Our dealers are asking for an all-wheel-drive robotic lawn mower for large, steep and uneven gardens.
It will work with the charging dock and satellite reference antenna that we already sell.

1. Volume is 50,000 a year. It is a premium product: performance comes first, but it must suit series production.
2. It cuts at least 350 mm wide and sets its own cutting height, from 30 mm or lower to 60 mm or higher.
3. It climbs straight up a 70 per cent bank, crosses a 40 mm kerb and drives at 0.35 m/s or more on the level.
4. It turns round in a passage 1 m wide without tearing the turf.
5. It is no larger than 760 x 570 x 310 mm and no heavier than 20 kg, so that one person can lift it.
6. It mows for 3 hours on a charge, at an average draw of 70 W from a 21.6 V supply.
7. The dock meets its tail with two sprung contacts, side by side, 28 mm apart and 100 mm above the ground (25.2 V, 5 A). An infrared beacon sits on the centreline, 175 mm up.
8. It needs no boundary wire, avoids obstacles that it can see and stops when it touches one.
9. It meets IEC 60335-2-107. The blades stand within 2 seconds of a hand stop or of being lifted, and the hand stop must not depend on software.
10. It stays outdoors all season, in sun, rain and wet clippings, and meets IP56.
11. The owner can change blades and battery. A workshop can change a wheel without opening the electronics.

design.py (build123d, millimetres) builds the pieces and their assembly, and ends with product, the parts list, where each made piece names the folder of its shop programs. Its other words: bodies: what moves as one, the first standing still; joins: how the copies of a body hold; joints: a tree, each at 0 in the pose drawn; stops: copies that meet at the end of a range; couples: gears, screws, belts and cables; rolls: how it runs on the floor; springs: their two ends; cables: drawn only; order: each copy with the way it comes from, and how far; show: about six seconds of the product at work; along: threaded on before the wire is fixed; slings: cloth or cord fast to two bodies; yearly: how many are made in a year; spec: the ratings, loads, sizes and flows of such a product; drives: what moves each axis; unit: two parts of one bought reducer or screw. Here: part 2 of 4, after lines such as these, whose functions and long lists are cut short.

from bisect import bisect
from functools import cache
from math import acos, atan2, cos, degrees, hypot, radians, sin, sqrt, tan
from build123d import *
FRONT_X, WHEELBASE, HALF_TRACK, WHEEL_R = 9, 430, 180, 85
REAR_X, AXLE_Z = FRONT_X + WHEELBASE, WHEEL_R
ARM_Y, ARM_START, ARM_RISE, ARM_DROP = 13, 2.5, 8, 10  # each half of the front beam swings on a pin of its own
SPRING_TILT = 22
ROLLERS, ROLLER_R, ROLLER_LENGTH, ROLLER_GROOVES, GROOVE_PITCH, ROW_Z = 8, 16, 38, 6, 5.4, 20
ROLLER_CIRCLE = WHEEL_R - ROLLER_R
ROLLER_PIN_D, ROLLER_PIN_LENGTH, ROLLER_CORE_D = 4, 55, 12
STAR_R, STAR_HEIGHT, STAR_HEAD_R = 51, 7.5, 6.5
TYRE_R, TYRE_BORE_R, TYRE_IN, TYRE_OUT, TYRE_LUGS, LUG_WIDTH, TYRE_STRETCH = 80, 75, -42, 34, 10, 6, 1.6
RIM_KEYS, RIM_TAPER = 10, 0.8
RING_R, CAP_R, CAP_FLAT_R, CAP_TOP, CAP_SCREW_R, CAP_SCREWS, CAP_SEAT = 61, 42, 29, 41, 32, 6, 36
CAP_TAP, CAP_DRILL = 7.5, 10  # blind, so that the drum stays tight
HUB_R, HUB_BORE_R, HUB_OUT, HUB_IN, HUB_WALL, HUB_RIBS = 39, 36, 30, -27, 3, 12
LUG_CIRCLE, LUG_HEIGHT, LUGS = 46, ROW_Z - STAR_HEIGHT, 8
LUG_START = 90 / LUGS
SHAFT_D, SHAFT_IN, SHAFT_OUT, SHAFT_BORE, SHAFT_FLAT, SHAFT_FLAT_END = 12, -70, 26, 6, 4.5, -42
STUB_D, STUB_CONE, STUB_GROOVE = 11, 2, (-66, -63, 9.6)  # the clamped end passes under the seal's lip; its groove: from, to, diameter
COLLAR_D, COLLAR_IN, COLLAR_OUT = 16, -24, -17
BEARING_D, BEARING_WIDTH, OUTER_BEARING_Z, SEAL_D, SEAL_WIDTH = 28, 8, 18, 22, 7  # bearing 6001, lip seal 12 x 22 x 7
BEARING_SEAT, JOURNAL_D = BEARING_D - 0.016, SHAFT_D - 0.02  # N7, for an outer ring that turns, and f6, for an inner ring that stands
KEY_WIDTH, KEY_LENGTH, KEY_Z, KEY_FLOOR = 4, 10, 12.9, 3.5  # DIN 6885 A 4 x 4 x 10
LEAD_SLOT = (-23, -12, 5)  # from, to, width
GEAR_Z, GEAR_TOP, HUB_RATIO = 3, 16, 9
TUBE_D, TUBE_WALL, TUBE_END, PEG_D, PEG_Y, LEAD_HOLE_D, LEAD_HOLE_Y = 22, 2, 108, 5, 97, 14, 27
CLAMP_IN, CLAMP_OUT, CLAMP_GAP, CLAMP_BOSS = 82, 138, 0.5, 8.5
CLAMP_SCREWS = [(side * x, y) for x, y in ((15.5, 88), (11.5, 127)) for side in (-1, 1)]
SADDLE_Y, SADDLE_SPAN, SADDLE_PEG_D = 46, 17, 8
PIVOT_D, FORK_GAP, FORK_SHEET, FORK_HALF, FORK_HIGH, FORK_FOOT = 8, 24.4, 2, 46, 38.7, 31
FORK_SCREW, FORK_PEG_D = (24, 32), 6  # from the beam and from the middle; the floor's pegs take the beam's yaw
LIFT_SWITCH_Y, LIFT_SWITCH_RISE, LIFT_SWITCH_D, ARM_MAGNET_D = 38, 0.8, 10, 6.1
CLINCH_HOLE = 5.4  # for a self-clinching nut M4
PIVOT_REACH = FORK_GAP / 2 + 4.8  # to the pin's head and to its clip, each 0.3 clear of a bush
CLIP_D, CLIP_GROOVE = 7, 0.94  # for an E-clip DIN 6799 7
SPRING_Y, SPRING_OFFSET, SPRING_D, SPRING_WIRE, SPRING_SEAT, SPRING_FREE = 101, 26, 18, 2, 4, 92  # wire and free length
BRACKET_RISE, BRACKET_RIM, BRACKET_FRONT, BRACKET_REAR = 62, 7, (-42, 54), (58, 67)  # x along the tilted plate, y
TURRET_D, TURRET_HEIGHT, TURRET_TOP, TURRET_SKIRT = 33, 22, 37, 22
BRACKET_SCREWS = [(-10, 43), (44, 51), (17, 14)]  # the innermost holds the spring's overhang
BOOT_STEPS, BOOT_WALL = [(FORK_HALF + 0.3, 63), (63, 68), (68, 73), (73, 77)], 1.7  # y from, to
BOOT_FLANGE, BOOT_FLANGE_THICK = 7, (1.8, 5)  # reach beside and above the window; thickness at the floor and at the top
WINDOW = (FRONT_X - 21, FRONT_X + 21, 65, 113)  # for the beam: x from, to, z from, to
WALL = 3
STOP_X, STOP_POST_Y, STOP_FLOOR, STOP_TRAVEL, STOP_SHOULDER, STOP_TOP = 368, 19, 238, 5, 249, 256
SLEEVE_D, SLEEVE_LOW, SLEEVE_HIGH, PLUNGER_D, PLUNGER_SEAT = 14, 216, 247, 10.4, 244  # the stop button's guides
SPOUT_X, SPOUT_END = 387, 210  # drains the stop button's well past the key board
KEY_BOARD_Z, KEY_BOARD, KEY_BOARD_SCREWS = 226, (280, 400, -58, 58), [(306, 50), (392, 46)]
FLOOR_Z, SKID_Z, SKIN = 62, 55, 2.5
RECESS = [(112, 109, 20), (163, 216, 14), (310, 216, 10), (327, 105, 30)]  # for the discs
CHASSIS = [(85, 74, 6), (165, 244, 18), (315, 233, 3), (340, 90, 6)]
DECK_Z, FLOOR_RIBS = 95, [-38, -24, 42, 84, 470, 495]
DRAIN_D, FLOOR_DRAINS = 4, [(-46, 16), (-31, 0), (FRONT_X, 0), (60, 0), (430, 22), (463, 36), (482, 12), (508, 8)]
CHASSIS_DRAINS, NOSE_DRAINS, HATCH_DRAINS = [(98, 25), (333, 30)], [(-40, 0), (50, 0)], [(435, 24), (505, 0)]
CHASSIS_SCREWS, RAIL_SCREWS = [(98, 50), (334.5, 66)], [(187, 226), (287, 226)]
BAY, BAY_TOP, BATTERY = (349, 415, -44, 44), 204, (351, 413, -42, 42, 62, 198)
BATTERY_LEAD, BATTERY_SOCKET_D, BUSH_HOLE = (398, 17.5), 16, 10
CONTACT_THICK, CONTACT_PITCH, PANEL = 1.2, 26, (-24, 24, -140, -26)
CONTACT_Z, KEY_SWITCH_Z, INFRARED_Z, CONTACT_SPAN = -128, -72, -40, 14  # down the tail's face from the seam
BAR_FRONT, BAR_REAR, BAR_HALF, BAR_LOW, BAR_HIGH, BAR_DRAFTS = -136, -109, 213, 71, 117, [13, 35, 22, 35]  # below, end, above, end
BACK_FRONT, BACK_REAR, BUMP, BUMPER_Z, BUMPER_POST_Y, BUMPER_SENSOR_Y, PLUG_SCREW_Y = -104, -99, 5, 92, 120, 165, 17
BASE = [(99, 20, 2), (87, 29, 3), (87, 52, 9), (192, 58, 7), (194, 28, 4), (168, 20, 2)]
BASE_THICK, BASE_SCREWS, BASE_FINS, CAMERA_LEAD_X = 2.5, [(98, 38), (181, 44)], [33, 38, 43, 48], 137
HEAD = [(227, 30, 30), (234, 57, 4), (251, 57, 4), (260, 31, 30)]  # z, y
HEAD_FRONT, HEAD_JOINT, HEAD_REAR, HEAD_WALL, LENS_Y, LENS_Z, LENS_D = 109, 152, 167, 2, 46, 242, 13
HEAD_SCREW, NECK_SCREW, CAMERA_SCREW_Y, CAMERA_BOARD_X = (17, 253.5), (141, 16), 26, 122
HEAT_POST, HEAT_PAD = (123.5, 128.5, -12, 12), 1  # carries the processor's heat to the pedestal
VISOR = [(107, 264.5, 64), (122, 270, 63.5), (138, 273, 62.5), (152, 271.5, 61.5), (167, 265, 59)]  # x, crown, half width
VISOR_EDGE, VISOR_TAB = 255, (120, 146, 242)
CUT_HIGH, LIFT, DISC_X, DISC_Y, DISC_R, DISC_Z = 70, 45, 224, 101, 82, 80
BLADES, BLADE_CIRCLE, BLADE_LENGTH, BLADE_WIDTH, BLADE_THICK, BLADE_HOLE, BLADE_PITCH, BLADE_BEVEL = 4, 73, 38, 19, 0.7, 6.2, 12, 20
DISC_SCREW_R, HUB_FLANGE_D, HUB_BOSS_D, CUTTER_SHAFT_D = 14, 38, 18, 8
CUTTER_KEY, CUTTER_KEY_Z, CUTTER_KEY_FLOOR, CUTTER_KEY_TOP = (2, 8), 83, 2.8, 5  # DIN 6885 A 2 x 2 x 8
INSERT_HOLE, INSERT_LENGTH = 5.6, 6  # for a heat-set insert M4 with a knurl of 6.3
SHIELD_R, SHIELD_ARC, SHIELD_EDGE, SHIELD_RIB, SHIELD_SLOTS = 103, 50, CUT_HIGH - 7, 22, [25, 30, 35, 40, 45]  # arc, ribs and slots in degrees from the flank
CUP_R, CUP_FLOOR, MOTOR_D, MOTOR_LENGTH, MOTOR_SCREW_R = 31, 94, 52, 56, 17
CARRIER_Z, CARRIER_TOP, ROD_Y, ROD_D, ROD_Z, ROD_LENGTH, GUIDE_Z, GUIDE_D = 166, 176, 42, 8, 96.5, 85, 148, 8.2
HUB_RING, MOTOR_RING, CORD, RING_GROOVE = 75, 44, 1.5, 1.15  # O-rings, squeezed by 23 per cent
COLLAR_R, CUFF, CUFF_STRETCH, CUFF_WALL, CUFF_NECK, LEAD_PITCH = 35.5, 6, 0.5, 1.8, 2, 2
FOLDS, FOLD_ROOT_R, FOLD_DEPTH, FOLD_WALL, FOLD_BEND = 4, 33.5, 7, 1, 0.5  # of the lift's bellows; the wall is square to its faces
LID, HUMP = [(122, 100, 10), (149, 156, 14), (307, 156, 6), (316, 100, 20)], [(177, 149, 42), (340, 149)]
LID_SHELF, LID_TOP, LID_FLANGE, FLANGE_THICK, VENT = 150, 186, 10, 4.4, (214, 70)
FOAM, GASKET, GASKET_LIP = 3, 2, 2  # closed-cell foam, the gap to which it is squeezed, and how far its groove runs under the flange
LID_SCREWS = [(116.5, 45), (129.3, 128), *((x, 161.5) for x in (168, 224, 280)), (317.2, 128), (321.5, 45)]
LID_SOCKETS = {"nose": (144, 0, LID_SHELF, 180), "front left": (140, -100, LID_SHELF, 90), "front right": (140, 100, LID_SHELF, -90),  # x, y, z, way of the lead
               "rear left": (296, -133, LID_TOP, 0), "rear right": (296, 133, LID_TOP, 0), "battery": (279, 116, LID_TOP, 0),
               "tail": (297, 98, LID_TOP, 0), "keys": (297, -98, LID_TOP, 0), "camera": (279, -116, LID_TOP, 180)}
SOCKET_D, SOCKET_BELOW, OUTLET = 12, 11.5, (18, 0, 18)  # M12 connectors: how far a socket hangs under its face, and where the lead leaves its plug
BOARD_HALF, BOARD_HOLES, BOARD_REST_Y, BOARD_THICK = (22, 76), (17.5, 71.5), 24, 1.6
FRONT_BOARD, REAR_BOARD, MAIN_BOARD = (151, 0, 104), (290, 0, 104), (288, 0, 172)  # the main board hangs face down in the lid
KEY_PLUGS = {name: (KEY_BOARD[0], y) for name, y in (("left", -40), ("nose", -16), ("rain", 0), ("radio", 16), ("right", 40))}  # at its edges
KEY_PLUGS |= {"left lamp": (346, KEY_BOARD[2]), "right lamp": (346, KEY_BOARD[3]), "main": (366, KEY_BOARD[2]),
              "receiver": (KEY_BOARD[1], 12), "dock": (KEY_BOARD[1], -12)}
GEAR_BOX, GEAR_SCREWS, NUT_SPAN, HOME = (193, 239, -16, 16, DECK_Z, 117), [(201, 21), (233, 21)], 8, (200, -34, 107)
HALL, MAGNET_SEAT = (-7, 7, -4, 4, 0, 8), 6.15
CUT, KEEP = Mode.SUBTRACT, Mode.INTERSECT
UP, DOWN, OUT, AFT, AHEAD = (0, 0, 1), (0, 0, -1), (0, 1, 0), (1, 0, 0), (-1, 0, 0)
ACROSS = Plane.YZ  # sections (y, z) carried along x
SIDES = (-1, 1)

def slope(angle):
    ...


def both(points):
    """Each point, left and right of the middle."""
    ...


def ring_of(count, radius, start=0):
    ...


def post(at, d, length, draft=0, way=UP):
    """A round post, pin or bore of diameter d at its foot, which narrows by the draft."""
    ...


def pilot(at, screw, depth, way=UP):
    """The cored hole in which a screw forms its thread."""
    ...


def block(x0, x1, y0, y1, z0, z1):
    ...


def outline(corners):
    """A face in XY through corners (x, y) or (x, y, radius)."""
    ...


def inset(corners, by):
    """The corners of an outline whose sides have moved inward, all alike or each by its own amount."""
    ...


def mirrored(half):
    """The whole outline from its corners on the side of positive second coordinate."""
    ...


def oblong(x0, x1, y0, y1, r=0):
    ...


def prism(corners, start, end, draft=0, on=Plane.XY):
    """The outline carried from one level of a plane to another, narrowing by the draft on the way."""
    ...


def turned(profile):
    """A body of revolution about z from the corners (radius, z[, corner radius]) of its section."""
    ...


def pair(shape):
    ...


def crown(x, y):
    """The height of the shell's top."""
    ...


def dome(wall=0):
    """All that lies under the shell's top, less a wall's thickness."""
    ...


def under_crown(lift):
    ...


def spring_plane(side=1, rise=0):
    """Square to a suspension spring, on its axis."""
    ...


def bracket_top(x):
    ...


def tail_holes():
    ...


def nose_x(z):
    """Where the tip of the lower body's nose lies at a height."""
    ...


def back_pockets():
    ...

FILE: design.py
def make_bumper_back():
    plate, tongue, plug = BACK_REAR - SKIN, -123, BUMPER_Z - 6
    rim = oblong(-BAR_HALF + 1, BAR_HALF - 1, BAR_LOW, BAR_HIGH - 2, 7)
    box = oblong(-191.5, 191.5, 79.5, 108.5, 4)
    with BuildPart() as back:
        add(prism(rim, BACK_REAR, BACK_FRONT, 1, on=ACROSS))
        add(prism(box, BACK_FRONT, tongue, [3, 3, 7, 3], on=ACROSS))
        add(prism(oblong(-188.5, 188.5, 82.3, 104.4, 2), tongue - 1, plate, 1, on=ACROSS), mode=CUT)
        add(prism(oblong(-28, 28, plug - 12, plug + 12, 4), BACK_REAR - 1, BACK_REAR + 20, 1.5, on=ACROSS))  # plug into the nose
        add(prism(oblong(-25.5, 25.5, plug - 9.5, plug + 9.5, 2), BACK_REAR + 20, BACK_REAR, 1.5, on=ACROSS), mode=CUT)
        add([post((BACK_REAR - 1, side * PLUG_SCREW_Y, plug), 8.6, 21, 0.7, (1, 0, 0)) for side in SIDES])
        for z in (plug - 8, plug + 8):  # webs that lead a blow on a corner into the plug
            web = prism(oblong(26.5, 100, z - 1.3, z + 1.3), BACK_REAR - 0.5, BACK_REAR + 12, [1, 79, 1, 0], on=ACROSS)
            add(pair(web))
        add(prism([(nose_x(z), z) for z in (60, 120)] + [(-60, 120), (-60, 60)], -40, 40, on=Plane.XZ), mode=CUT)
        add([pilot((BACK_REAR + 20, side * PLUG_SCREW_Y, plug), 4.2, 23, AHEAD) for side in SIDES], mode=CUT)
        add([post((plate - 1, y, z), d, 5, way=AFT) for y, z, d in ((0, plug + 2, 8), (-BUMPER_POST_Y, BUMPER_Z, 8.4), (BUMPER_POST_Y, BUMPER_Z, 8.4))], mode=CUT)
        for z in (81, 89, 97):  # wheel scrapers
            add(pair(prism(oblong(160, 203, z - 1.2, z + 1.2), BACK_REAR - 0.5, BACK_REAR + 18, [1, 10, 1, 10], on=ACROSS)))
        add(back_pockets(), mode=CUT)
    return back.part


# ---------------------------------------------------------------- camera
def head_section(wall=0):
    return inset([(y, z, r) for z, y, r in mirrored(HEAD)], wall)


def head_tube(wall, start):
    return prism(head_section(wall), HEAD_JOINT, start, 0.7, on=ACROSS)


def window_outline(gap):
    low = HEAD[0][0] + 2 + gap
    pane = prism(head_section(2 + gap), HEAD_FRONT - 1, HEAD_FRONT + 1.5, on=ACROSS)
    return pane - prism(inset([(-19, low - 2), (19, low - 2), (12, low + 4, 1), (-12, low + 4, 1)], -gap), HEAD_FRONT - 2, HEAD_FRONT + 2, on=ACROSS)


def neck(wall):
    return prism(inset(oblong(106, 162, -29, 29, 4), wall), 195, HEAD[0][0] + 0.6 - wall, [5, 4, 5, 9])


def base_seat(x, y):
    return round(crown(x, y) + BASE_THICK + 1.5, 1)


def heat_post_top():
    return LENS_Z - 6.5 - HEAT_PAD


def heat_slot():
    return prism(inset(oblong(*HEAT_POST, 1), -0.25), HEAD[0][0] - 2, HEAD[0][0] + 3.5)


def make_pedestal():
    with BuildPart() as pedestal:
        add(prism(mirrored(BASE), 185, 235) & under_crown(BASE_THICK))
        add(neck(0))
        for y in BASE_FINS:
            for x0, x1 in ((108, 151), (155, 172)) if y > BASE_FINS[1] else ((108, 172),):
                tips = [(x, crown(x, y) + BASE_THICK + 5) for x in (x0 + 4, x1 - 4)]
                blade = prism(oblong(x0 - 6, x1 + 6, y - 1.5, y + 1.5), 195, 232,
                              1.5) & prism([(x0 - 2, crown(x0, y) + 0.5), *tips, (x1 + 1, crown(x1, y) + 0.5)], -60, -20, on=Plane.XZ)
                add(pair(blade))
        add([post((x, y, base_seat(x, y) + 2), 11, 9, -3, DOWN) for x, y in both(BASE_SCREWS)])
        add([post((x, y, base_seat(x, y)), 7.4, 3, -3) for x, y in both(BASE_SCREWS)], mode=CUT)
        add([post((x, y, base_seat(x, y) + 1), 4.3, 8, 1.5, DOWN) for x, y in both(BASE_SCREWS)], mode=CUT)
        add([dome(), neck(SKIN), head_tube(0, HEAD_FRONT - 5), block(HEAD_JOINT, 180, -30, 30, HEAD[0][0], 240)], mode=CUT)
        add(prism(oblong(*HEAT_POST, 1), HEAD[0][0] - 1, heat_post_top(), 1.5))
        add([post((x, y, 222), d, 8) for x, y, d in (*both([(*NECK_SCREW, 3.3)]), (CAMERA_LEAD_X, 0, BUSH_HOLE))], mode=CUT)
    return pedestal.part


def visor_barbs():
    return [prism([(56, 245), (57.9, 245), (57.9, 245.6), (56, 249)], x - 4.5, x + 4.5, on=ACROSS) for x in (VISOR_TAB[0] + 7, VISOR_TAB[1] - 7)]


def make_camera_housing():
    inside, low = HEAD_FRONT + 1.5 + HEAD_WALL, HEAD[0][0]
    back = (1, 0, 0)
    with BuildPart() as housing:
        add(head_tube(0, HEAD_FRONT))
        add([head_tube(HEAD_WALL, inside), window_outline(0)], mode=CUT)
        add([barb for each in visor_barbs() for barb in pair(each)])
        add([post((HEAD_FRONT, y, LENS_Z), d, 5, way=back) for y, d in ((-LENS_Y, LENS_D + 0.4), (0, 3.15), (LENS_Y, LENS_D + 0.4))], mode=CUT)
        for side in SIDES:  # bosses
            add(post((inside - 0.5, side * CAMERA_SCREW_Y, LENS_Z), 6, CAMERA_BOARD_X - inside + 0.5, 1, back))
            add(pilot((CAMERA_BOARD_X, side * CAMERA_SCREW_Y, LENS_Z), 2.9, CAMERA_BOARD_X - inside, AHEAD), mode=CUT)
            y, z = side * HEAD_SCREW[0], HEAD_SCREW[1]
            add([post((inside - 0.5, y, z), 6.4, HEAD_JOINT - inside + 0.5, 0.5, back),
                 prism(oblong(y - 1, y + 1, z, z + 5.4), inside - 0.5, HEAD_JOINT, [0, 0.5, 0, 0.5], on=ACROSS)])
            add([pilot((HEAD_JOINT, y, z), 2.9, 14, AHEAD), post((HEAD_FRONT + 1, y, z), 3, 26, 0.5, back)], mode=CUT)
            y = side * NECK_SCREW[1]
            add(prism(oblong(y - 2.8, y + 2.8, low + 1, low + 6.8), inside - 0.5, NECK_SCREW[0] + 5, [0, 0.5, 0.5, 0.5], on=ACROSS))
            add(pilot((NECK_SCREW[0], y, low - 1), 2.9, 9), mode=CUT)
        add([post((CAMERA_LEAD_X, 0, low - 1), BUSH_HOLE, 5), heat_slot()], mode=CUT)
    return housing.part


def make_camera_window():
    with BuildPart() as window:
        add(window_outline(0.15) - block(100, HEAD_FRONT, -70, 70, 200, 280))
        add([post((HEAD_FRONT + 1.5, side * LENS_Y, LENS_Z), LENS_D + 0.4, 1.5, -35, AHEAD) for side in SIDES], mode=CUT)
        add(post((HEAD_FRONT, 0, LENS_Z), 3.15, 2, way=AFT), mode=CUT)
    return window.part


def camera_cap(wall):
    return prism(head_section(wall), HEAD_JOINT, HEAD_REAR - wall, 12, on=ACROSS)


def make_camera_cover():
    back, seat = (1, 0, 0), HEAD_JOINT + HEAD_WALL
    with BuildPart() as cover:
        add(camera_cap(0))
        add(camera_cap(HEAD_WALL), mode=CUT)
        add([prism(oblong(y - 0.8, y + 0.8, 233, 255), HEAD_REAR - 0.5, HEAD_REAR + 2, [30, 3, 30, 3], on=ACROSS) for y in (3 * k - 10.5 for k in range(8))])
        for side in SIDES:
            at = (HEAD_JOINT, side * HEAD_SCREW[0], HEAD_SCREW[1])
            add(post(at, 9, HEAD_REAR - HEAD_JOINT, -1, back) & camera_cap(0))
            add([post((seat, *at[1:]), 6, 15, -1, back), post(at, 3.2, 3, way=back)], mode=CUT)
            flutes = [block(HEAD_JOINT + 2, HEAD_REAR, side * 50, side * 60, z - 1.5, z + 1.5) for z in (LENS_Z - 3, LENS_Z + 3)]
            add([flute - prism(head_section(0.7), HEAD_JOINT, HEAD_REAR + 1, 12, on=ACROSS) for flute in flutes], mode=CUT)
    return cover.part


def visor_sheet(top, bottom):
    """The layer between two heights over the visor's outside."""
    def section(x, high, half):
        line = [(-half, VISOR_EDGE), (-33, high - 1.5), (0, high), (33, high - 1.5), (half, VISOR_EDGE)]
        return Wire.make_polygon([*((x, y, z + top) for y, z in line), *((x, y, z + bottom) for y, z in line[::-1])])

    return Solid.make_loft([section(*row) for row in VISOR])


def make_visor():
    x0, x1, low = VISOR_TAB
    with BuildPart() as visor:
        add(visor_sheet(0, -2.2))
        add(prism(mirrored([(146, 17, 2), (169, 33)]), 250, 280), mode=CUT)
        add(pair(prism(oblong(x0, x1, 57.3, 59.3), low, VISOR_EDGE + 4, [-0.6, -1, -1, -1]) & visor_sheet(-1, -30)))
        add([window for x in (x0 + 7, x1 - 7) for window in pair(block(x - 5, x + 5, 55, 62, 244.9, 250))], mode=CUT)
        add(pair((prism(oblong(x0 - 6, x1 - 2, 25, 26.2), 255, 275, -1) & visor_sheet(-1, -30)) - head_tube(0, HEAD_FRONT)))  # rests on the housing
    return visor.part


# ---------------------------------------------------------------- wheels
def roller_radius(z):
    return sqrt(WHEEL_R ** 2 - z ** 2) - ROLLER_CIRCLE


def make_roller():
    end, core = ROLLER_LENGTH / 2, ROLLER_CORE_D / 2
    grooves = [GROOVE_PITCH * (k - (ROLLER_GROOVES - 1) / 2) for k in range(ROLLER_GROOVES)]
    tread = [(roller_radius(z + along) - depth, z + along) for z in grooves for along, depth in ((-1, 0), (-0.6, 2), (0.6, 2), (1, 0))]
    bridge = mirrored([(-end + 3.5, roller_radius(end - 3.5) - 0.6), (-6, roller_radius(6) - 0.6),
                       (6, roller_radius(6) - 0.6), (end - 3.5, roller_radius(end - 3.5) - 0.6)])
    with BuildPart() as roller:
        add(turned([(core, -end), (roller_radius(end), -end, 1.5), *tread, (roller_radius(end), end, 1.5), (core, end)]))
        add([prism(bridge, -0.7, 0.7, on=Plane((0, 0, 0), UP, across)) for across in ((1, 0, 0), OUT)])  # across the grooves
        add(post((0, 0, -end), ROLLER_CORE_D, ROLLER_LENGTH), mode=CUT)
    return roller.part


def make_roller_core():
    end, bore, outside = ROLLER_LENGTH / 2 + 0.4, ROLLER_PIN_D / 2 + 0.15, ROLLER_CORE_D / 2
    with BuildPart() as core:
        add(turned([(bore, -end), (outside, -end), (outside, end), (bore, end)]))
    return core.part


def star_sector():
    reach = 2 * ROLLER_CIRCLE
    return prism([(0, 0), (reach, -reach * slope(180 / ROLLERS)), (reach, reach * slope(180 / ROLLERS))], 0, STAR_HEIGHT)


def pin_line(d):
    return post((ROLLER_CIRCLE, -40, 0), d, 80, way=OUT)

def make_roller_star():
    """Half of a roller carrier; two lie face to face on z = 0, and the rollers' middles lie on x and every 45 degrees from it."""
    pitch, gap = 360 / ROLLERS, ROLLER_LENGTH / 2 + 0.7
    with BuildPart() as star:
        add(prism(ring_of(ROLLERS, ROLLER_CIRCLE / cos(radians(pitch / 2)), pitch / 2), 0, 4))
        with PolarLocations(0, ROLLERS):
            add(pin_line(2 * STAR_HEAD_R) & star_sector())
        add(post((0, 0, 0), 2 * STAR_R + 0.6, STAR_HEIGHT, 2))
        with PolarLocations(0, ROLLERS):
            add(prism(oblong(ROLLER_CIRCLE - ROLLER_R - 1, WHEEL_R + 10, -gap, gap, 4), 0, STAR_HEIGHT, -1), mode=CUT)
            add(pin_line(ROLLER_PIN_D) & star_sector(), mode=CUT)
        add(post((0, 0, 0), 2 * HUB_R + 0.6, STAR_HEIGHT, -1), mode=CUT)
        channel = turned([(HUB_R + 2.4, 0), (STAR_R - 1.8, 0), (STAR_R - 2, STAR_HEIGHT - 2.5), (HUB_R + 2.6, STAR_HEIGHT - 2.5)])
        holes = ring_of(2 * LUGS, LUG_CIRCLE, LUG_START)
        add(channel - [Rot(0, 0, LUG_START + 180 * k / LUGS) * prism(oblong(HUB_R, STAR_R, -3.9, 3.9), 0, STAR_HEIGHT, -1) for k in range(2 * LUGS)], mode=CUT)
        add([post((x, y, 0), 4.5, STAR_HEIGHT, 0.5) for x, y in holes], mode=CUT)
    return star.part


def make_tyre():
    middle, pitch, bore = (TYRE_IN + TYRE_OUT) / 2, 360 / TYRE_LUGS, TYRE_BORE_R - TYRE_STRETCH
    with BuildPart() as tyre:
        add(turned([(bore, TYRE_IN), (TYRE_R - 1, TYRE_IN, 3), (TYRE_R, middle), (TYRE_R - 1, TYRE_OUT, 10), (RING_R - 6, TYRE_OUT), (RING_R - 6, TYRE_OUT - 3.5),
                    (bore - RIM_TAPER, TYRE_OUT - 3.5, 8)]))
        for way, edge, start in ((1, TYRE_OUT, 0), (-1, TYRE_IN, pitch / 2)):
            lug = prism([(TYRE_R - 4, middle), (WHEEL_R, middle), (WHEEL_R, edge - way * 8, 5), (TYRE_R - 4, edge - way * 1.5)],
                        -LUG_WIDTH / 2, LUG_WIDTH / 2, on=Plane.XZ)
            sipe = prism([(TYRE_R + 2, middle + way * 14), (TYRE_R - 1.6, middle + way * 14), (TYRE_R - 2.4, edge - way * 6),
                          (TYRE_R - 4 + (way < 0), edge + way), (TYRE_R + 2, edge + way)], -0.9, 0.9, on=Plane.XZ)
            add([Rot(0, 0, start + pitch * k) * lug for k in range(TYRE_LUGS)])
            add([Rot(0, 0, start + pitch * (k + 0.5) + 3.8 * n) * sipe for k in range(TYRE_LUGS) for n in range(-2, 3)], mode=CUT)
        with PolarLocations(0, RIM_KEYS):  # keys into the rim
            add(block(bore - 2, TYRE_BORE_R, -2.9, 2.9, LUG_HEIGHT + 3, TYRE_OUT - 3.5))
    return tyre.part


def make_rim():
    web, top, r = LUG_HEIGHT, TYRE_OUT - 3.5, TYRE_BORE_R
    end = r - RIM_TAPER * (top - 8 - TYRE_IN) / (top - TYRE_IN)
    with BuildPart() as rim:
        add(turned([(HUB_R + 0.3, web), (r - 3.9, web), (r - 2.9, TYRE_IN), (r, TYRE_IN), (end, top - 8),
                    (r - 3.6, top - 8), (r - 3.9, web + 3), (HUB_R + 0.3, web + 3)]))
        with PolarLocations(0, RIM_KEYS):
            add(prism(oblong(r - 2.5, r + 2, -3, 3), web + 3, top, -1), mode=CUT)
        with PolarLocations(0, 2 * LUGS, LUG_START + 90 / LUGS):
            add(prism(oblong(STAR_R + 2, r - 2, -1, 1), web + 0.5, -12, [0.7, 0, 0.7, 30]))
        with BuildSketch(Plane.XY.offset(web)):
            with PolarLocations(LUG_CIRCLE, LUGS, LUG_START):
                Circle(2.25)
        extrude(amount=3, mode=CUT)
    return rim.part


def make_wheel_ring():
    seat, lip = HUB_OUT, TYRE_OUT
    with BuildPart() as ring:
        add(turned([(CAP_R - 5, seat), (CAP_R + 5, seat, 3), (RING_R - 4, lip + 3, 1.5), (RING_R - 2.1, lip + 2.5), (RING_R - 2, lip),
                    (RING_R, lip), (RING_R - 0.3, lip + 4.4, 1.5), (RING_R - 4.6, lip + 5.2, 3),
                    (CAP_R + 4.2, seat + 2, 2), (CAP_R + 2.4, seat + 2), (CAP_R + 2, seat + 3.6),
                    (CAP_R + 0.5, seat + 3.6), (CAP_R + 0.3, seat + 2), (CAP_R - 5, seat + 2)]))
    return ring.part


def make_hub_cap():
    edge = HUB_OUT + 2
    outside = [(0, CAP_TOP), (CAP_FLAT_R, CAP_TOP), (CAP_R - 0.2, edge + 2.6, 1), (CAP_R, edge)]
    with BuildPart() as cap:
        add(turned([*outside, (CAP_R - 2.2, edge), (CAP_FLAT_R - 0.5, CAP_TOP - 2.2), (0, CAP_TOP - 2.2)]))
        for x, y in ring_of(CAP_SCREWS, CAP_SCREW_R):
            add(post((x, y, HUB_OUT), 8.4, CAP_TOP - HUB_OUT, -8) & turned([*outside, (CAP_R, 0), (0, 0)]))
            add([post((x, y, CAP_SEAT), 7.4, 6, -3), post((x, y, CAP_SEAT), 3.4, 7, -1, DOWN)], mode=CUT)
    return cap.part


def hub_flange(way):
    """A flange with its lugs, on one side of the middle plane."""
    lugs = [post((x, y, 0), 9.6, LUG_HEIGHT, 2, (0, 0, way)) for x, y in ring_of(LUGS, LUG_CIRCLE, LUG_START)]
    webs = [Rot(0, 0, LUG_START + 360 * k / LUGS) * prism(oblong(HUB_R - 2, LUG_CIRCLE, -2.2, 2.2), 0, way * (LUG_HEIGHT - 1), 2) for k in range(LUGS)]
    return [post((0, 0, 0), 2 * STAR_R + 1, 3, 3, (0, 0, way)), *lugs, *webs]


def lug_holes(first):
    """Tapped for M4 in every other lug, beginning with the first or second; the others let a screw pass."""
    return [(x, y, 4 if k % 2 == first else 4.5) for k, (x, y) in enumerate(ring_of(LUGS, LUG_CIRCLE, LUG_START))]


def shell_bores(stock=0):
    """Radius and height along the seats of the ring gear and of the outer bearing."""
    bore, seat = BEARING_SEAT / 2, OUTER_BEARING_Z + BEARING_WIDTH
    return ([(HUB_BORE_R + 0.5 - 2 * stock, 0), (HUB_BORE_R - stock, 0.5), (HUB_BORE_R - 2.5 * stock, GEAR_TOP), (HUB_BORE_R - 1.2, GEAR_TOP)],
            [(bore + 0.5 - 2 * stock, OUTER_BEARING_Z), (bore - stock, OUTER_BEARING_Z + 0.5), (bore - 2.5 * stock, seat), (bore - 2.5, seat)])


def ring_groove(bore, way):
    """For an O-ring, sunk upward or downward from z = 0."""
    r = bore / 2
    return turned([(r - 0.2, 0), (r + 2, 0), (r + 1.9, way * RING_GROOVE), (r - 0.1, way * RING_GROOVE)])


def make_hub_shell(cast=False):
    roof, bore, (gear_seat, bearing_seat) = HUB_OUT - HUB_WALL, BEARING_D / 2, shell_bores(0.3 * cast)
    with BuildPart() as shell:
        add([post((0, 0, 0), 2 * HUB_R, HUB_OUT, 0.8), *hub_flange(1)])
        add(turned([(0, 0), *gear_seat, (HUB_BORE_R - 1.7, roof, 1.5), (bore + 3.8, roof, 1), (bore + 3.3, OUTER_BEARING_Z),
                    *bearing_seat, (bore - 2.6, roof + 0.2), (0, roof + 0.2)]), mode=CUT)
        add([post((x, y, roof + 1), 8, 10, 3, DOWN) for x, y in ring_of(CAP_SCREWS, CAP_SCREW_R)])
        add(ring_groove(HUB_RING, 1), mode=CUT)
        if not cast:
            add([post((x, y, 0), d, LUG_HEIGHT) for x, y, d in lug_holes(0)], mode=CUT)
            blind = turned([(0, 0), (1.5, 0), (1.5, -CAP_TAP), (1.25, -CAP_TAP), (1.25, 1.25 * slope(31) - CAP_DRILL), (0, -CAP_DRILL)])
            add([Pos(x, y, HUB_OUT) * blind for x, y in ring_of(CAP_SCREWS, CAP_SCREW_R)], mode=CUT)
    return shell.part


def cover_bores(stock=0):
    """Radius and height along the seats of the inner bearing and of the seal."""
    bore, floor, seat = BEARING_SEAT / 2, HUB_IN + HUB_WALL, COLLAR_IN - BEARING_WIDTH
    return [(bore + 0.5 - 2 * stock, floor), (bore - stock, floor - 0.5), (bore - 2.5 * stock, seat),
            (SEAL_D / 2 + 0.5 - 2 * stock, seat), (SEAL_D / 2 - stock, seat - 0.5),
            (SEAL_D / 2 - 2.5 * stock, seat - 0.5 - SEAL_WIDTH), (8.6, seat - 0.5 - SEAL_WIDTH)]


def spigot(stock=0):
    r = HUB_BORE_R - 0.025
    return [(r - 0.4 + 2 * stock, GEAR_Z), (r + stock, GEAR_Z - 0.4), (r + 1.5 * stock, 0)]


def make_hub_cover(cast=False):
    bore, seats = BEARING_D / 2, cover_bores(0.3 * cast)
    floor, seat, end = seats[0][1], seats[2][1], seats[-1][1]
    with BuildPart() as cover:
        add(turned([(0, GEAR_Z), *spigot(0.3 * cast), (HUB_R, 0), (HUB_R - 0.4, HUB_IN - 3, 1), (HUB_R - 3, HUB_IN - 3),
                    (HUB_R - 3.2, HUB_IN), (bore + 4.4, HUB_IN), (bore + 4, seat - 2, 1),
                    (bore + 1, seat - 2), (bore + 0.7, end - 2, 1), (0, end - 2)]))
        add(hub_flange(-1))
        with PolarLocations(0, HUB_RIBS):
            add(prism(oblong(bore + 3, HUB_R - 7, -1, 1), HUB_IN + 0.5, HUB_IN - 3.5, [3, 45, 3, 0]))
        add(turned([(0, GEAR_Z), (HUB_BORE_R - 1.8, GEAR_Z), (HUB_BORE_R - 2.4, floor, 0.6), *seats, (8.4, end - 2), (0, end - 2)]), mode=CUT)
        if not cast:
            add([post((x, y, 0), d, LUG_HEIGHT, way=DOWN) for x, y, d in lug_holes(1)], mode=CUT)
    return cover.part


def shaft_section():
    r, stub, collar = JOURNAL_D / 2, STUB_D / 2, COLLAR_D / 2
    start, end, d = STUB_GROOVE
    return [(stub - 0.5, SHAFT_IN), (stub, SHAFT_IN + 0.5), (stub, start), (d / 2, start), (d / 2, end), (stub, end),
            (stub, SHAFT_FLAT_END), (r, SHAFT_FLAT_END + STUB_CONE), (r, COLLAR_IN), (collar, COLLAR_IN), (collar, COLLAR_OUT),
            (r, COLLAR_OUT), (r, SHAFT_OUT - 0.5), (r - 0.5, SHAFT_OUT)]


def make_hub_shaft():
    top = Plane((0, COLLAR_D / 2, 0), (0, 0, 1), (0, -1, 0))
    start, end, width = LEAD_SLOT
    with BuildPart() as shaft:
        add(turned([(0, SHAFT_IN), *shaft_section(), (0, SHAFT_OUT)]))
        add(turned([(0, SHAFT_IN), (SHAFT_BORE / 2, SHAFT_IN), (SHAFT_BORE / 2, end), (0, end + SHAFT_BORE / 2 * slope(20))]), mode=CUT)
        add(block(-9, 9, SHAFT_FLAT, 9, SHAFT_IN, SHAFT_FLAT_END), mode=CUT)
        with BuildSketch(top), Locations(((start + end) / 2, 0)):
            SlotOverall(end - start, width)
        extrude(amount=COLLAR_D / 2 - 1, mode=CUT)
        with BuildSketch(top), Locations((KEY_Z, 0)):
            SlotOverall(KEY_LENGTH, KEY_WIDTH)
        extrude(amount=COLLAR_D / 2 - KEY_FLOOR, mode=CUT)
    return shaft.part


# ---------------------------------------------------------------- axles and suspension
def tube_holes(front):
    """Place, way and diameter of the holes in an axle tube's wall; a half of the front beam is drilled alike from both sides, to serve left and right."""
    if front:
        tilt = radians(SPRING_TILT)
        return [(LEAD_HOLE_Y, UP, LEAD_HOLE_D), *((PEG_Y, (way * sin(tilt), 0, -cos(tilt)), PEG_D) for way in SIDES),
                *((LIFT_SWITCH_Y, way, ARM_MAGNET_D) for way in (AHEAD, AFT))]
    return [(side * y, way, d) for y, way, d in ((PEG_Y, DOWN, PEG_D), (LEAD_HOLE_Y, UP, LEAD_HOLE_D), (SADDLE_Y, UP, SADDLE_PEG_D)) for side in SIDES]


def tube_start(front):
    return ARM_START if front else -TUBE_END


def make_axle(front):
    """The rear axle, or one half of the front beam."""
    with BuildPart() as axle:
        with BuildSketch(Plane.XZ.offset(-TUBE_END)):
            Circle(TUBE_D / 2)
            Circle(TUBE_D / 2 - TUBE_WALL, mode=CUT)
        extrude(amount=TUBE_END - tube_start(front))
        add([post((0, y, 0), d, TUBE_D, way=way) for y, way, d in tube_holes(front)], mode=CUT)
        if front:
            add(post((-TUBE_D, ARM_Y, 0), PIVOT_D, 2 * TUBE_D, way=AFT), mode=CUT)
    return axle.part


def make_clamp(cap=False, ear=0, cast=False):
    """Half of a split clamp between an axle tube and a wheel's shaft; the upper half is tapped, and at the front has an ear for the spring."""
    step, shaft_from = TUBE_END + 1, HALF_TRACK + SHAFT_IN
    lay = Rot(-90, 0, 0)
    with BuildPart() as clamp:
        add(lay * turned([(0, CLAMP_IN), (15, CLAMP_IN + 0.6, 1), (15, step + 3, 3), (12, step + 8, 3), (12, CLAMP_OUT - 0.5, 1), (0, CLAMP_OUT)]))
        add([post((x, y, 0), 9.4, CLAMP_BOSS, 2) for x, y in CLAMP_SCREWS])
        if ear:
            add(prism([(ear * x, y, r) for x, y, r in ((10, SPRING_Y - 11, 0), (SPRING_OFFSET + 11, SPRING_Y - 11, 10),
                                                       (SPRING_OFFSET + 11, SPRING_Y + 11, 10), (10, SPRING_Y + 11, 0))], 0, SPRING_SEAT, 2))
            add(post((ear * SPRING_OFFSET, SPRING_Y, SPRING_SEAT), SPRING_D - 2 * SPRING_WIRE - 0.6, 4, 25))
            add(post((ear * SPRING_OFFSET, SPRING_Y, 0), 8, 5, 10), mode=CUT)
        split(bisect_by=Plane.XY.offset(CLAMP_GAP), keep=Keep.TOP)
        add(lay * turned([(0, CLAMP_IN - 1), (TUBE_D / 2, CLAMP_IN - 1), (TUBE_D / 2, step - 0.7, 0.6), (0, step + 0.3)]), mode=CUT)
        seat = post((0, step - 1, 0), STUB_D, 40, way=OUT)
        add(seat if cap else seat - block(-9, 9, shaft_from, 150, SHAFT_FLAT, 9), mode=CUT)
        if cap:
            add(post((0, PEG_Y, TUBE_D / 2 + 0.5), PEG_D - 0.15, 3, 3, DOWN))
            start, end, d = STUB_GROOVE  # a rib in the shaft's groove keeps the wheel on
            rib = turned([(d / 2 + 0.1, start + 0.4), (STUB_D / 2 + 0.3, start + 0.2), (STUB_D / 2 + 0.3, end - 0.2), (d / 2 + 0.1, end - 0.4)])
            add(Pos(0, HALF_TRACK, 0) * lay * rib & block(-9, 9, 0, CLAMP_OUT, CLAMP_GAP, 9))
            add([post((x, y, CLAMP_BOSS), 7.6, 8, -3) for x, y in CLAMP_SCREWS], mode=CUT)  # flat seats for the screws' heads
        if cap or not cast:
            add([post((x, y, 0), 4.8 if cap else 4, CLAMP_BOSS, 1.5 * cap) for x, y in CLAMP_SCREWS], mode=CUT)
    return clamp.part


def make_saddle():
    r = TUBE_D / 2
    with BuildPart() as saddle:
        add(post((0, -5.5, 0), TUBE_D + 7, 11, way=OUT) & prism(oblong(-20, 20, -5.3, 5.3), 0, 16, 1))
        add(prism(oblong(-SADDLE_SPAN - 5.3, SADDLE_SPAN + 5.3, -5.3, 5.3, 5), 0, 3.5, 1))
        add(post((0, -6, 0), TUBE_D, 12, way=OUT), mode=CUT)
        add(post((0, 0, r + 1), SADDLE_PEG_D - 0.1, 3.5, 2, DOWN) - post((0, -6, 0), TUBE_D - 2 * TUBE_WALL - 1, 12, way=OUT))  # takes the motors' torque
        add(post((0, 0, 0), 3.5, 16), mode=CUT)
        add([post((side * SADDLE_SPAN, 0, 3.5), 8.6, 12, -2) for side in SIDES], mode=CUT)
        add([post((side * SADDLE_SPAN, 0, 0), 4.6, 4) for side in SIDES], mode=CUT)
    return saddle.part


def fork_holes():
    """y and diameter of the holes in the fork's top, in each foot and in each cheek."""
    return ([(side * LEAD_HOLE_Y, LEAD_HOLE_D) for side in SIDES], [(0, FORK_PEG_D + 0.3), *((side * FORK_SCREW[1], CLINCH_HOLE) for side in SIDES)],
            [(side * ARM_Y, PIVOT_D + 2) for side in SIDES])


def make_pivot_fork():
    """A hat section that stands on z = 0; its rear cheek holds the lift switches."""
    half, t, high = FORK_GAP / 2, FORK_SHEET, AXLE_Z - FLOOR_Z - WALL
    inside = [(FORK_FOOT, 0, 0), (half, 0, 2 * t), (half, FORK_HIGH, t)]
    outside = [(half + t, FORK_HIGH + t, 2 * t), (half + t, t, t), (FORK_FOOT, t, 0)]
    section = [*inside, *((-x, z, r) for x, z, r in (*inside[::-1], *outside[::-1])), *outside]
    top, feet, cheeks = fork_holes()
    with BuildPart() as fork:
        add(prism(section, -FORK_HALF, FORK_HALF, on=Plane.XZ))
        add([post((0, y, FORK_HIGH), d, t) for y, d in top], mode=CUT)
        add([post((way * FORK_SCREW[0], y, 0), d, t) for y, d in feet for way in SIDES], mode=CUT)
        add([post((-20, y, high), d, 40, way=AFT) for y, d in cheeks], mode=CUT)
        add([post((0, side * LIFT_SWITCH_Y, high + LIFT_SWITCH_RISE), LIFT_SWITCH_D + 0.1, 20, way=AFT) for side in SIDES], mode=CUT)
    return fork.part


def pivot_pin_section(stock=0):
    r, end = PIVOT_D / 2 - 0.015 + stock, -PIVOT_REACH - 4
    return [(0, end), (r - 0.5, end), (r, end + 0.8), (r, PIVOT_REACH), (6, PIVOT_REACH), (6, PIVOT_REACH + 2), (5.4, PIVOT_REACH + 2.6), (0, PIVOT_REACH + 2.6)]


def make_pivot_pin():
    with BuildPart() as pin:
        add(turned(pivot_pin_section()))
        add(turned(oblong(CLIP_D / 2, PIVOT_D, -PIVOT_REACH - CLIP_GROOVE, -PIVOT_REACH)), mode=CUT)
    return pin.part


def bracket_screws():
    """Where the heads of a right bracket's screws bear."""
    return [Vector(x, y, bracket_top(x) - 5.2) for x, y in BRACKET_SCREWS]


def make_bracket(side, cast=False):
    """On the spring's axis, with the plate's top at z = 0."""
    plate, r = spring_plane(1, BRACKET_RISE), TURRET_D / 2
    (front, front_y), (rear, rear_y) = BRACKET_FRONT, BRACKET_REAR
    corners = [(front, front_y - SPRING_Y), (front + 8, front_y - SPRING_Y - 10, 3), (-24, 37 - SPRING_Y, 3), (-4, 38 - SPRING_Y, 4),
               (0, 7 - SPRING_Y, 5), (16, 7 - SPRING_Y, 5), (21, 42 - SPRING_Y, 4), (46, 45 - SPRING_Y, 3),
               (rear, rear_y - SPRING_Y - 6, 2), (rear, rear_y - SPRING_Y), (-2, 31, r + 2.5)]
    window = [(front + 20, front_y - SPRING_Y + 9, 2.5), (rear - 20, rear_y - SPRING_Y + 3, 2.5), (22, -20, 3), (-14, -22, 3)]
    upright = plate.to_local_coords(plate.origin + Vector(UP))
    with BuildPart() as bracket:
        add(prism(corners, -BRACKET_RIM, 0, 2))
        add(block(rear - 1, rear, rear_y - SPRING_Y - 5, rear_y - SPRING_Y - 0.2, -BRACKET_RIM, 3 - BRACKET_RIM))  # land for the gate
        add(prism([(front + 9, front_y - SPRING_Y + 4, 1), (rear - 7, rear_y - SPRING_Y + 1.5, 1), (-2, 25, r)], 0, -0.6), mode=CUT)
        add(prism(inset(window, -2.5), -BRACKET_RIM, -0.6, 2))
        add(prism(window, 0, -BRACKET_RIM, 4), mode=CUT)
        add(turned([(0, -BRACKET_RIM - TURRET_SKIRT + 7), (r - 1.5, -BRACKET_RIM - TURRET_SKIRT + 7, 1), (r - 0.9, -BRACKET_RIM),
                    (r, -BRACKET_RIM), (r - 0.8, TURRET_HEIGHT, 2), (0, TURRET_HEIGHT)]))
        add(turned([(0, -BRACKET_RIM), (r + 1.6, -BRACKET_RIM), (r + 1.3, 1, 0.8), (0, 1)]))
        crest = prism(oblong(-12.5, 12.5, -7, 7, 4), TURRET_HEIGHT - 0.5, TURRET_TOP, [4, 18, 4, 18])
        add(crest.fillet(2, crest.faces().sort_by(Axis.Z)[-1].edges()))
        add(post((0, 0, -30), 26.4, 27 + TURRET_HEIGHT, 1.5), mode=CUT)
        add(prism(oblong(-5.5, 5.5, -4, 4, 2), TURRET_HEIGHT - 4, TURRET_TOP - 3, [3, 6, 3, 6]), mode=CUT)
        for seat in bracket_screws():
            at = plate.to_local_coords(seat)
            add(post(at, 8, 8, -24, -upright) & prism(oblong(-80, 80, -SPRING_Y, 0), -BRACKET_RIM - 1, 0), mode=CUT)
            if not cast:
                add(post(at, 3.9, 10, way=upright), mode=CUT)
        if side < 0:
            mirror(about=Plane.XZ, mode=Mode.REPLACE)
    return bracket.part


def boot_body(wall):
    x0, x1, z0, z1 = WINDOW
    mouth = inset(oblong(x0 - FRONT_X, x1 - FRONT_X, z0 - AXLE_Z, z1 - AXLE_Z, 5), -0.4)
    on = Plane((0, 0, 0), AHEAD, OUT)
    steps = [prism(inset([(y, z, 5 + 2 * k) for y, z, _ in inset(mouth, [1.6 * k, 2.1 * k, 4.2 * k, 2.1 * k])], wall), start - wall, end - wall, on=on)
             for k, (start, end) in enumerate(BOOT_STEPS)]
    return [*steps, post((0, 70, 0), TUBE_D + 2 * BOOT_WALL - 3 * wall, CLAMP_IN - 70.5, way=OUT)]


def make_boot():
    """A square bellows round the beam. Its flange lies between the fork and the nose's leaning wall, and its cuff is stretched over the tube."""
    _, x1, z0, z1 = WINDOW
    back, (thin, thick) = BOOT_STEPS[0][0], BOOT_FLANGE_THICK
    half, low, high = x1 - FRONT_X + BOOT_FLANGE, z0 - AXLE_Z, z1 - AXLE_Z + BOOT_FLANGE
    with BuildPart() as boot:
        add(prism([(-half, low, 1), (half, low, 1), (half, high, 12), (-half, high, 12)], -back - thick, -back, on=Plane.XZ))  # flange
        add(prism([(back, low), (back + thin, low), (back + thick, high), (back, high)], -half, half, on=ACROSS), mode=KEEP)
        add(boot_body(0))
        add(boot_body(BOOT_WALL), mode=CUT)
    return boot.part


# ---------------------------------------------------------------- chassis, lid and cutting unit
def recess(wall):
    return prism(inset(mirrored(RECESS), -wall), SKID_Z, DECK_Z - SKIN + wall, 1.5)


def board_screws(board):
    return [(board[0] + a * BOARD_HOLES[0], b * BOARD_HOLES[1]) for a in SIDES for b in SIDES]


def make_chassis():
    corners, under = mirrored(CHASSIS), DECK_Z - SKIN
    sleeves = [(x, y, d) for spots, d in ((CHASSIS_SCREWS, 3.9), (RAIL_SCREWS, 4.6)) for x, y in both(spots)]
    posts = [(x, y, board[2]) for board in (FRONT_BOARD, REAR_BOARD) for x, y in board_screws(board)]
    blind = [(x, y, screw) for spots, screw in ((LID_SCREWS, 3.5), (GEAR_SCREWS, 2.9)) for x, y in both(spots)]
    with BuildPart() as chassis:
        add([prism(corners, FLOOR_Z, SKID_Z, 5), block(CHASSIS[0][0], CHASSIS[0][0] + 1, -7, 7, FLOOR_Z - 2.2, FLOOR_Z)])  # with a land for the gate
        add(prism(inset(corners, SKIN), FLOOR_Z, SKID_Z + SKIN, 5), mode=CUT)
        add([recess(SKIN), *(post((x, y, SKID_Z + 1), d + 4.4, FLOOR_Z - SKID_Z - 1, 1) for x, y, d in sleeves)])
        add([recess(0), *(post((x, y, SKID_Z), d, FLOOR_Z - SKID_Z, -0.5) for x, y, d in sleeves)], mode=CUT)
        add([post((DISC_X, side * DISC_Y, DECK_Z - 1), 2 * COLLAR_R + 0.2, CUFF + 1, 1) for side in SIDES])  # collars for the bellows
        add([post((DISC_X, side * DISC_Y, under - 1), 2 * COLLAR_R - 4.6, 12, 1) for side in SIDES], mode=CUT)
        add([post((DISC_X, side * ROD_Y, DECK_Z - 1), 14, GUIDE_Z - LIFT - DECK_Z + 1, 1) for side in SIDES])  # seats of the guide rods
        add([post((DISC_X, side * ROD_Y, ROD_Z), ROD_D + 0.15, 14, -0.5) for side in SIDES], mode=CUT)
        add(post((*HOME[:2], DECK_Z - 1), 12, HOME[2] - DECK_Z + 1, 1))  # carries the home switch
        add(post((*HOME[:2], under), 7.4, HOME[2] - DECK_Z, 1), mode=CUT)
        for (x, y), wall in ((LID_SCREWS[0], RECESS[0][0]), (LID_SCREWS[-1], RECESS[-1][0])):  # webs from the bosses to the wall
            add(pair(prism(oblong(min(x, wall), max(x, wall), y - 2.5, y + 2.5), under + 1, under - 9.5, [1, 0, 1, 0])))
        add([post((x, y, SKID_Z), DRAIN_D, SKIN) for x, y in both(CHASSIS_DRAINS)], mode=CUT)
        add([*(post((x, y, DECK_Z - 1), 6.4, z - DECK_Z + 1, 1) for x, y, z in posts),
             *(post((x, y, under + 1), 2.1 * screw, 10.5, 1, DOWN) for x, y, screw in blind)])
        add([post((x, side * BOARD_REST_Y, DECK_Z - 1), 3.6, z - DECK_Z + 1, 1) for x, _, z in (FRONT_BOARD, REAR_BOARD) for side in SIDES])
        add([*(pilot((x, y, z), 2.9, z - DECK_Z, DOWN) for x, y, z in posts), *(pilot((x, y, DECK_Z), screw, 10, DOWN) for x, y, screw in blind)], mode=CUT)
    return chassis.part


def lid_body(wall):
    hump = prism(inset(mirrored(HUMP), wall), DECK_Z, LID_TOP + 5, 1) + block(100, 350, -200, 200, DECK_Z - 5, LID_SHELF - wall)
    return prism(inset(mirrored(LID), wall), DECK_Z + GASKET, LID_TOP - wall, 1) & hump


def make_lid():
    roof = LID_TOP - SKIN
    with BuildPart() as lid:
        add([lid_body(0), prism(inset(mirrored(LID), -LID_FLANGE), DECK_Z, DECK_Z + FLANGE_THICK, 1)])
        add(prism(inset(mirrored(LID), -GASKET_LIP), DECK_Z, DECK_Z + GASKET), mode=CUT)
        add([lid_body(SKIN), post((*VENT, roof), 4, SKIN), *(post((x, y, DECK_Z), 3.9, FLANGE_THICK) for x, y in both(LID_SCREWS))], mode=CUT)
        add([post((x, y, z), SOCKET_D + 0.3, SKIN, way=DOWN) for x, y, z, _ in LID_SOCKETS.values()], mode=CUT)
        add([post((DISC_X, side * ROD_Y, roof + 1), 13.4, roof + 1 - CARRIER_TOP, 1, DOWN) for side in SIDES])  # sockets of the guide rods
        add([post((DISC_X, side * ROD_Y, CARRIER_TOP), ROD_D + 0.3, ROD_Z + ROD_LENGTH + 0.5 - CARRIER_TOP, 0.5) for side in SIDES], mode=CUT)
        add([post((x, y, MAIN_BOARD[2]), 6, roof + 1 - MAIN_BOARD[2], -1) for x, y in board_screws(MAIN_BOARD)])
        add([pilot((x, y, MAIN_BOARD[2]), 2.9, roof - MAIN_BOARD[2]) for x, y in board_screws(MAIN_BOARD)], mode=CUT)
    return lid.part


def lid_gasket_edges():
    return inset(mirrored(LID), 0.3 - GASKET_LIP), inset(mirrored(LID), SKIN)


def make_lid_gasket():
    outside, inside = lid_gasket_edges()
    with BuildPart() as gasket:
        with BuildSketch():
            add(outline(outside))
            add(outline(inside), mode=CUT)
        extrude(amount=FOAM)
    return gasket.part


def hatch_gasket_edge():
    return inset(oblong(*BAY, 4), -2.6)


def make_hatch_gasket():
    with BuildPart() as gasket:
        with BuildSketch():
            add(outline(hatch_gasket_edge()))
        extrude(amount=FOAM)
    return gasket.part


def carrier_plan():
    return oblong(-CUP_R - 6, CUP_R + 6, -DISC_Y - CUP_R - 6, DISC_Y + CUP_R + 6, CUP_R + 5)

def make_carrier(drilled=True):
    """About the lead screw."""
    top, depth = CARRIER_Z + 3, CARRIER_Z - CUP_FLOOR
    with BuildPart() as carrier:
        add(prism(carrier_plan(), CARRIER_Z, CARRIER_TOP, 1))
        add(prism(inset(carrier_plan(), 2.4), CARRIER_TOP, top, 1), mode=CUT)
        add([prism(oblong(x - 1, x + 1, -DISC_Y + CUP_R - 8, DISC_Y - CUP_R + 8), top - 1, CARRIER_TOP, 1) for x in (-16, 16)])
        for side in SIDES:
            add(post((0, side * DISC_Y, CARRIER_Z), 2 * CUP_R, depth, 0.7, DOWN))
            add(post((0, side * DISC_Y, CARRIER_TOP), 2 * CUP_R - 4.8, CARRIER_TOP - CUP_FLOOR - 3, 0.7, DOWN), mode=CUT)
            add([post((x, side * DISC_Y + y, CUP_FLOOR), d, 3) for x, y, d in ((0, 0, 22.2), *((x, y, 4.5) for x, y in ring_of(4, MOTOR_SCREW_R, 45)))], mode=CUT)
            add([post((0, side * ROD_Y, CARRIER_Z), 14, length, 1, way) for length, way in ((CARRIER_TOP - CARRIER_Z, UP), (CARRIER_Z - GUIDE_Z, DOWN))])
            add(Pos(0, side * DISC_Y, CUP_FLOOR + 3) * ring_groove(MOTOR_RING, -1), mode=CUT)
            add([post((0, side * ROD_Y, CARRIER_Z + 1), ROD_D - 0.6, 20, -0.5, way) for way in (UP, DOWN)], mode=CUT)
            if drilled:
                add(post((0, side * ROD_Y, GUIDE_Z), GUIDE_D, CARRIER_TOP - GUIDE_Z), mode=CUT)
            add(post((0, side * NUT_SPAN, CARRIER_Z + 1), 6, 4, 1, DOWN))
            add(pilot((0, side * NUT_SPAN, top), 2.9, 6, DOWN), mode=CUT)
        add(post((0, 0, top), 10.4, 7, way=DOWN), mode=CUT)
        magnet = (HOME[0] - DISC_X, HOME[1])
        add(post((*magnet, CARRIER_Z + 1), 9.6, 4, 1, DOWN))
        add(post((*magnet, CARRIER_Z - 3), MAGNET_SEAT, 3), mode=CUT)
    return carrier.part


def bellows_line(share):
    """Its inside (0), its outside (1) or a line between them; the cuffs are stretched over their seats."""
    low, high, walls = DECK_Z + CUFF + CUFF_NECK, CARRIER_Z - CUFF, 2 * FOLDS
    lower_r, upper_r = COLLAR_R - CUFF_STRETCH, CUP_R - CUFF_STRETCH
    crest, root = (FOLD_ROOT_R + FOLD_DEPTH, FOLD_BEND), (FOLD_ROOT_R, FOLD_BEND + FOLD_WALL)
    folds = [(r, low + (high - low) * k / walls, bend) for k, (r, bend) in zip(range(1, walls), [crest, root] * FOLDS)]
    hollow = [(0, DECK_Z), (lower_r, DECK_Z), (lower_r, low), *folds, (upper_r, high), (upper_r, CARRIER_Z), (0, CARRIER_Z)]
    return inset(hollow, [-share * wall for wall in (0, CUFF_WALL, *[FOLD_WALL] * walls, CUFF_WALL, 0, 0)])[1:-1]


def make_bellows():
    with BuildPart() as bellows:
        add(turned([*bellows_line(0), *bellows_line(1)[::-1]]))
    return bellows.part


def hub_levels():
    return DISC_Z - 8, DISC_Z + 3, DISC_Z + 8


def make_cutter_hub():
    low, seat, top = hub_levels()
    with BuildPart() as hub:
        add(turned([(CUTTER_SHAFT_D / 2, low), (HUB_BOSS_D / 2 - 0.5, low), (HUB_BOSS_D / 2, low + 0.5), (HUB_BOSS_D / 2, seat),
                    (HUB_FLANGE_D / 2, seat), (HUB_FLANGE_D / 2, top), (CUTTER_SHAFT_D / 2, top)]))
        add([post((x, y, seat), 4, top - seat) for x, y in ring_of(3, DISC_SCREW_R, 60)], mode=CUT)
        add(block(0, CUTTER_KEY_TOP, -CUTTER_KEY[0] / 2, CUTTER_KEY[0] / 2, low, top), mode=CUT)
    return hub.part


def make_disc():
    rim = CUT_HIGH + 2
    with BuildPart() as disc:
        add(turned([(HUB_BOSS_D / 2 + 0.1, DISC_Z), (34, DISC_Z, 6), (58, rim, 9), (DISC_R, rim), (DISC_R - 0.1, rim + 5), (DISC_R - 2.2, rim + 5),
                    (DISC_R - 2.4, rim + 3), (58.6, rim + 3, 6), (34.6, DISC_Z + 3, 9), (HUB_BOSS_D / 2 + 0.1, DISC_Z + 3)]))
        for x, y in ring_of(BLADES, BLADE_CIRCLE):
            add(post((x, y, rim + 1), 2 * INSERT_HOLE + 0.6, INSERT_LENGTH + 1.8, 1))
            add(post((x, y, rim), INSERT_HOLE, INSERT_LENGTH + 1.2), mode=CUT)
        with BuildSketch(Plane.XY.offset(DISC_Z)), PolarLocations(DISC_SCREW_R, 3, 60):
            Circle(2.25)
        extrude(amount=3, mode=CUT)
    return disc.part


def shield_levels():
    """The underside of the shield's fan and of its middle."""
    return CUP_FLOOR - 2 * SKIN, CUP_FLOOR - SKIN


def make_shield():
    """About the disc's axis, with the flank toward +y. It rides on the carrier, so that its skirt reaches below the blades at every height of cut."""
    (fan, middle), outside, root = shield_levels(), SHIELD_R + SKIN, CUP_R + 1
    x, y = (outside + 10) * sin(radians(SHIELD_ARC)), (outside + 10) * cos(radians(SHIELD_ARC))
    plan = [(-root, -root, root - 2), (root, -root, root - 2), (root, 10, 20), (x, y), (x, outside + 5), (-x, outside + 5), (-x, y), (-root, 10, 20)]
    with BuildPart() as shield:
        add(turned([(12, middle), (25, middle), (28, fan), (SHIELD_R - 0.4, fan, 1), (SHIELD_R, SHIELD_EDGE), (outside - 0.4, SHIELD_EDGE),
                    (outside, middle), (29, middle), (26, CUP_FLOOR), (12, CUP_FLOOR)]))
        add(prism(plan, middle, SHIELD_EDGE, 1) + prism(plan, middle, CUP_FLOOR), mode=KEEP)
        for side in SIDES:
            add(Rot(0, 0, side * SHIELD_RIB) * prism(oblong(-0.9, 0.9, 26, SHIELD_R + 1), middle, fan - 4, 1))
            add([Rot(0, 0, side * turn) * prism(oblong(-2.4, 2.4, SHIELD_R - 3, outside + 3), SHIELD_EDGE, CUT_HIGH + 8, 2) for turn in SHIELD_SLOTS], mode=CUT)
        add([post((x - DISC_X, y - DISC_Y, fan), 11, SKIN) for x, y in LID_SCREWS[2:5]], mode=CUT)  # for the bosses under the deck
        add([post((x, y, middle), (8.2, 4.5)[k % 2], SKIN) for k, (x, y) in enumerate(ring_of(4, MOTOR_SCREW_R, 45))], mode=CUT)
    return shield.part


def make_blade():
    """About its pivot; it can be turned over and hung by its other hole."""
    half, bevel = BLADE_WIDTH / 2, BLADE_THICK / slope(BLADE_BEVEL)
    with BuildPart() as blade:
        add(prism([(-half, 0), (half, 0), (half - bevel, BLADE_THICK), (bevel - half, BLADE_THICK)],
                  (BLADE_PITCH - BLADE_LENGTH) / 2, (BLADE_PITCH + BLADE_LENGTH) / 2, on=ACROSS))
        add([post((x, 0, 0), BLADE_HOLE, BLADE_THICK) for x in (0, BLADE_PITCH)], mode=CUT)
    return blade.part


def blade_screw_section(shank=4):
    return [(0, -7.4), (shank / 2 - 0.4, -7.4), (shank / 2, -6.8), (shank / 2, -1.4), (3, -1.4), (3, 0), (4.75, 0), (4.75, 1.6), (3.6, 2.8), (0, 2.8)]


def make_blade_screw():
    with BuildPart() as screw:
        add(turned(blade_screw_section()))
        with BuildSketch(Plane.XY.offset(2.8)):
            RegularPolygon(1.5, 6, major_radius=False)
        extrude(amount=-2, mode=CUT)
    return screw.part


def make_dock_panel():
    """Lets infrared light through."""
    with BuildPart() as panel:
        with BuildSketch():
            add(outline(oblong(*PANEL, 5)))
            for u, v, d in tail_holes():
                with Locations((u, v)):
                    Circle(d / 2, mode=CUT)
        extrude(amount=SKIN)
        add(prism(oblong(-1, 1, CONTACT_Z - 8, CONTACT_Z + CONTACT_PITCH + 8), SKIN - 0.5, SKIN + 3, 2))  # between the contacts
    return panel.part


def contact_edge():
    return oblong(-7, 7, -7, CONTACT_PITCH + 7, 2)


def make_contact():
    with BuildPart() as contact:
        with BuildSketch():
            add(outline(contact_edge()))
            with Locations((0, 0), (0, CONTACT_PITCH)):
                Circle(1.7, mode=CUT)
        extrude(amount=CONTACT_THICK)
    return contact.part


def make_board():
    """The bare main or drive board."""
    with BuildPart() as board:
        with BuildSketch():
            Rectangle(2 * BOARD_HALF[0], 2 * BOARD_HALF[1])
            with GridLocations(2 * BOARD_HOLES[0], 2 * BOARD_HOLES[1], 2, 2):
                Circle(1.6, mode=CUT)
        extrude(amount=BOARD_THICK)
    return board.part


def key_board_holes():
    return [*both([(x, y, 3.2) for x, y in KEY_BOARD_SCREWS]), *both([(STOP_X, STOP_POST_Y, SLEEVE_D + 1.4), (SPOUT_X, 0, 8)])]


def key_plug_way(name):
    """The way in which a plug of the key board opens."""
    (x, y), (x0, x1, y0, y1) = KEY_PLUGS[name], KEY_BOARD
    return (x == x1) - (x == x0), (y == y1) - (y == y0)


def make_key_board():
    with BuildPart() as board:
        with BuildSketch():
            add(outline(oblong(*KEY_BOARD)))
            for x, y, d in key_board_holes():
                with Locations((x, y)):
                    Circle(d / 2, mode=CUT)
        extrude(amount=BOARD_THICK)
    return board.part


def make_spring(outside, wire, length):
    with BuildPart() as spring:
        with BuildSketch():
            Circle(outside / 2)
            Circle(outside / 2 - wire, mode=CUT)
        extrude(amount=length)
    return spring.part


# ---------------------------------------------------------------- bought parts
def make_screw(kind, d, length):
    """About the face under its head: "pan" forms its own thread, "cap" is ISO 4762, "button" ISO 7380."""
    r = d / 2
    head, high, tip = {"pan": (0.95 * d, 0.83 * d, 0.8 * d), "cap": ({3: 2.75, 4: 3.5}.get(d), d, 0.12 * d), "button": (0.95 * d, 0.55 * d, 0.12 * d)}[kind]
    shoulder, flat = {"pan": (0.58, 0.66), "cap": (0.9, 0.9), "button": (0.3, 0.45)}[kind]
    with BuildPart() as screw:
        add(turned([(0, -length), (0.2 * r if kind == "pan" else r - tip, -length), (r, tip - length), (r, 0),
                    (head, 0), (head, shoulder * high), (flat * head, high), (0, high)]))
        add(prism(ring_of(6, (0.47 if kind == "cap" else 0.36) * d), 0.45 * high, high), mode=CUT)
    return screw.part


def make_round(*profile):
    with BuildPart() as part:
        add(turned(list(profile)))
    return part.part
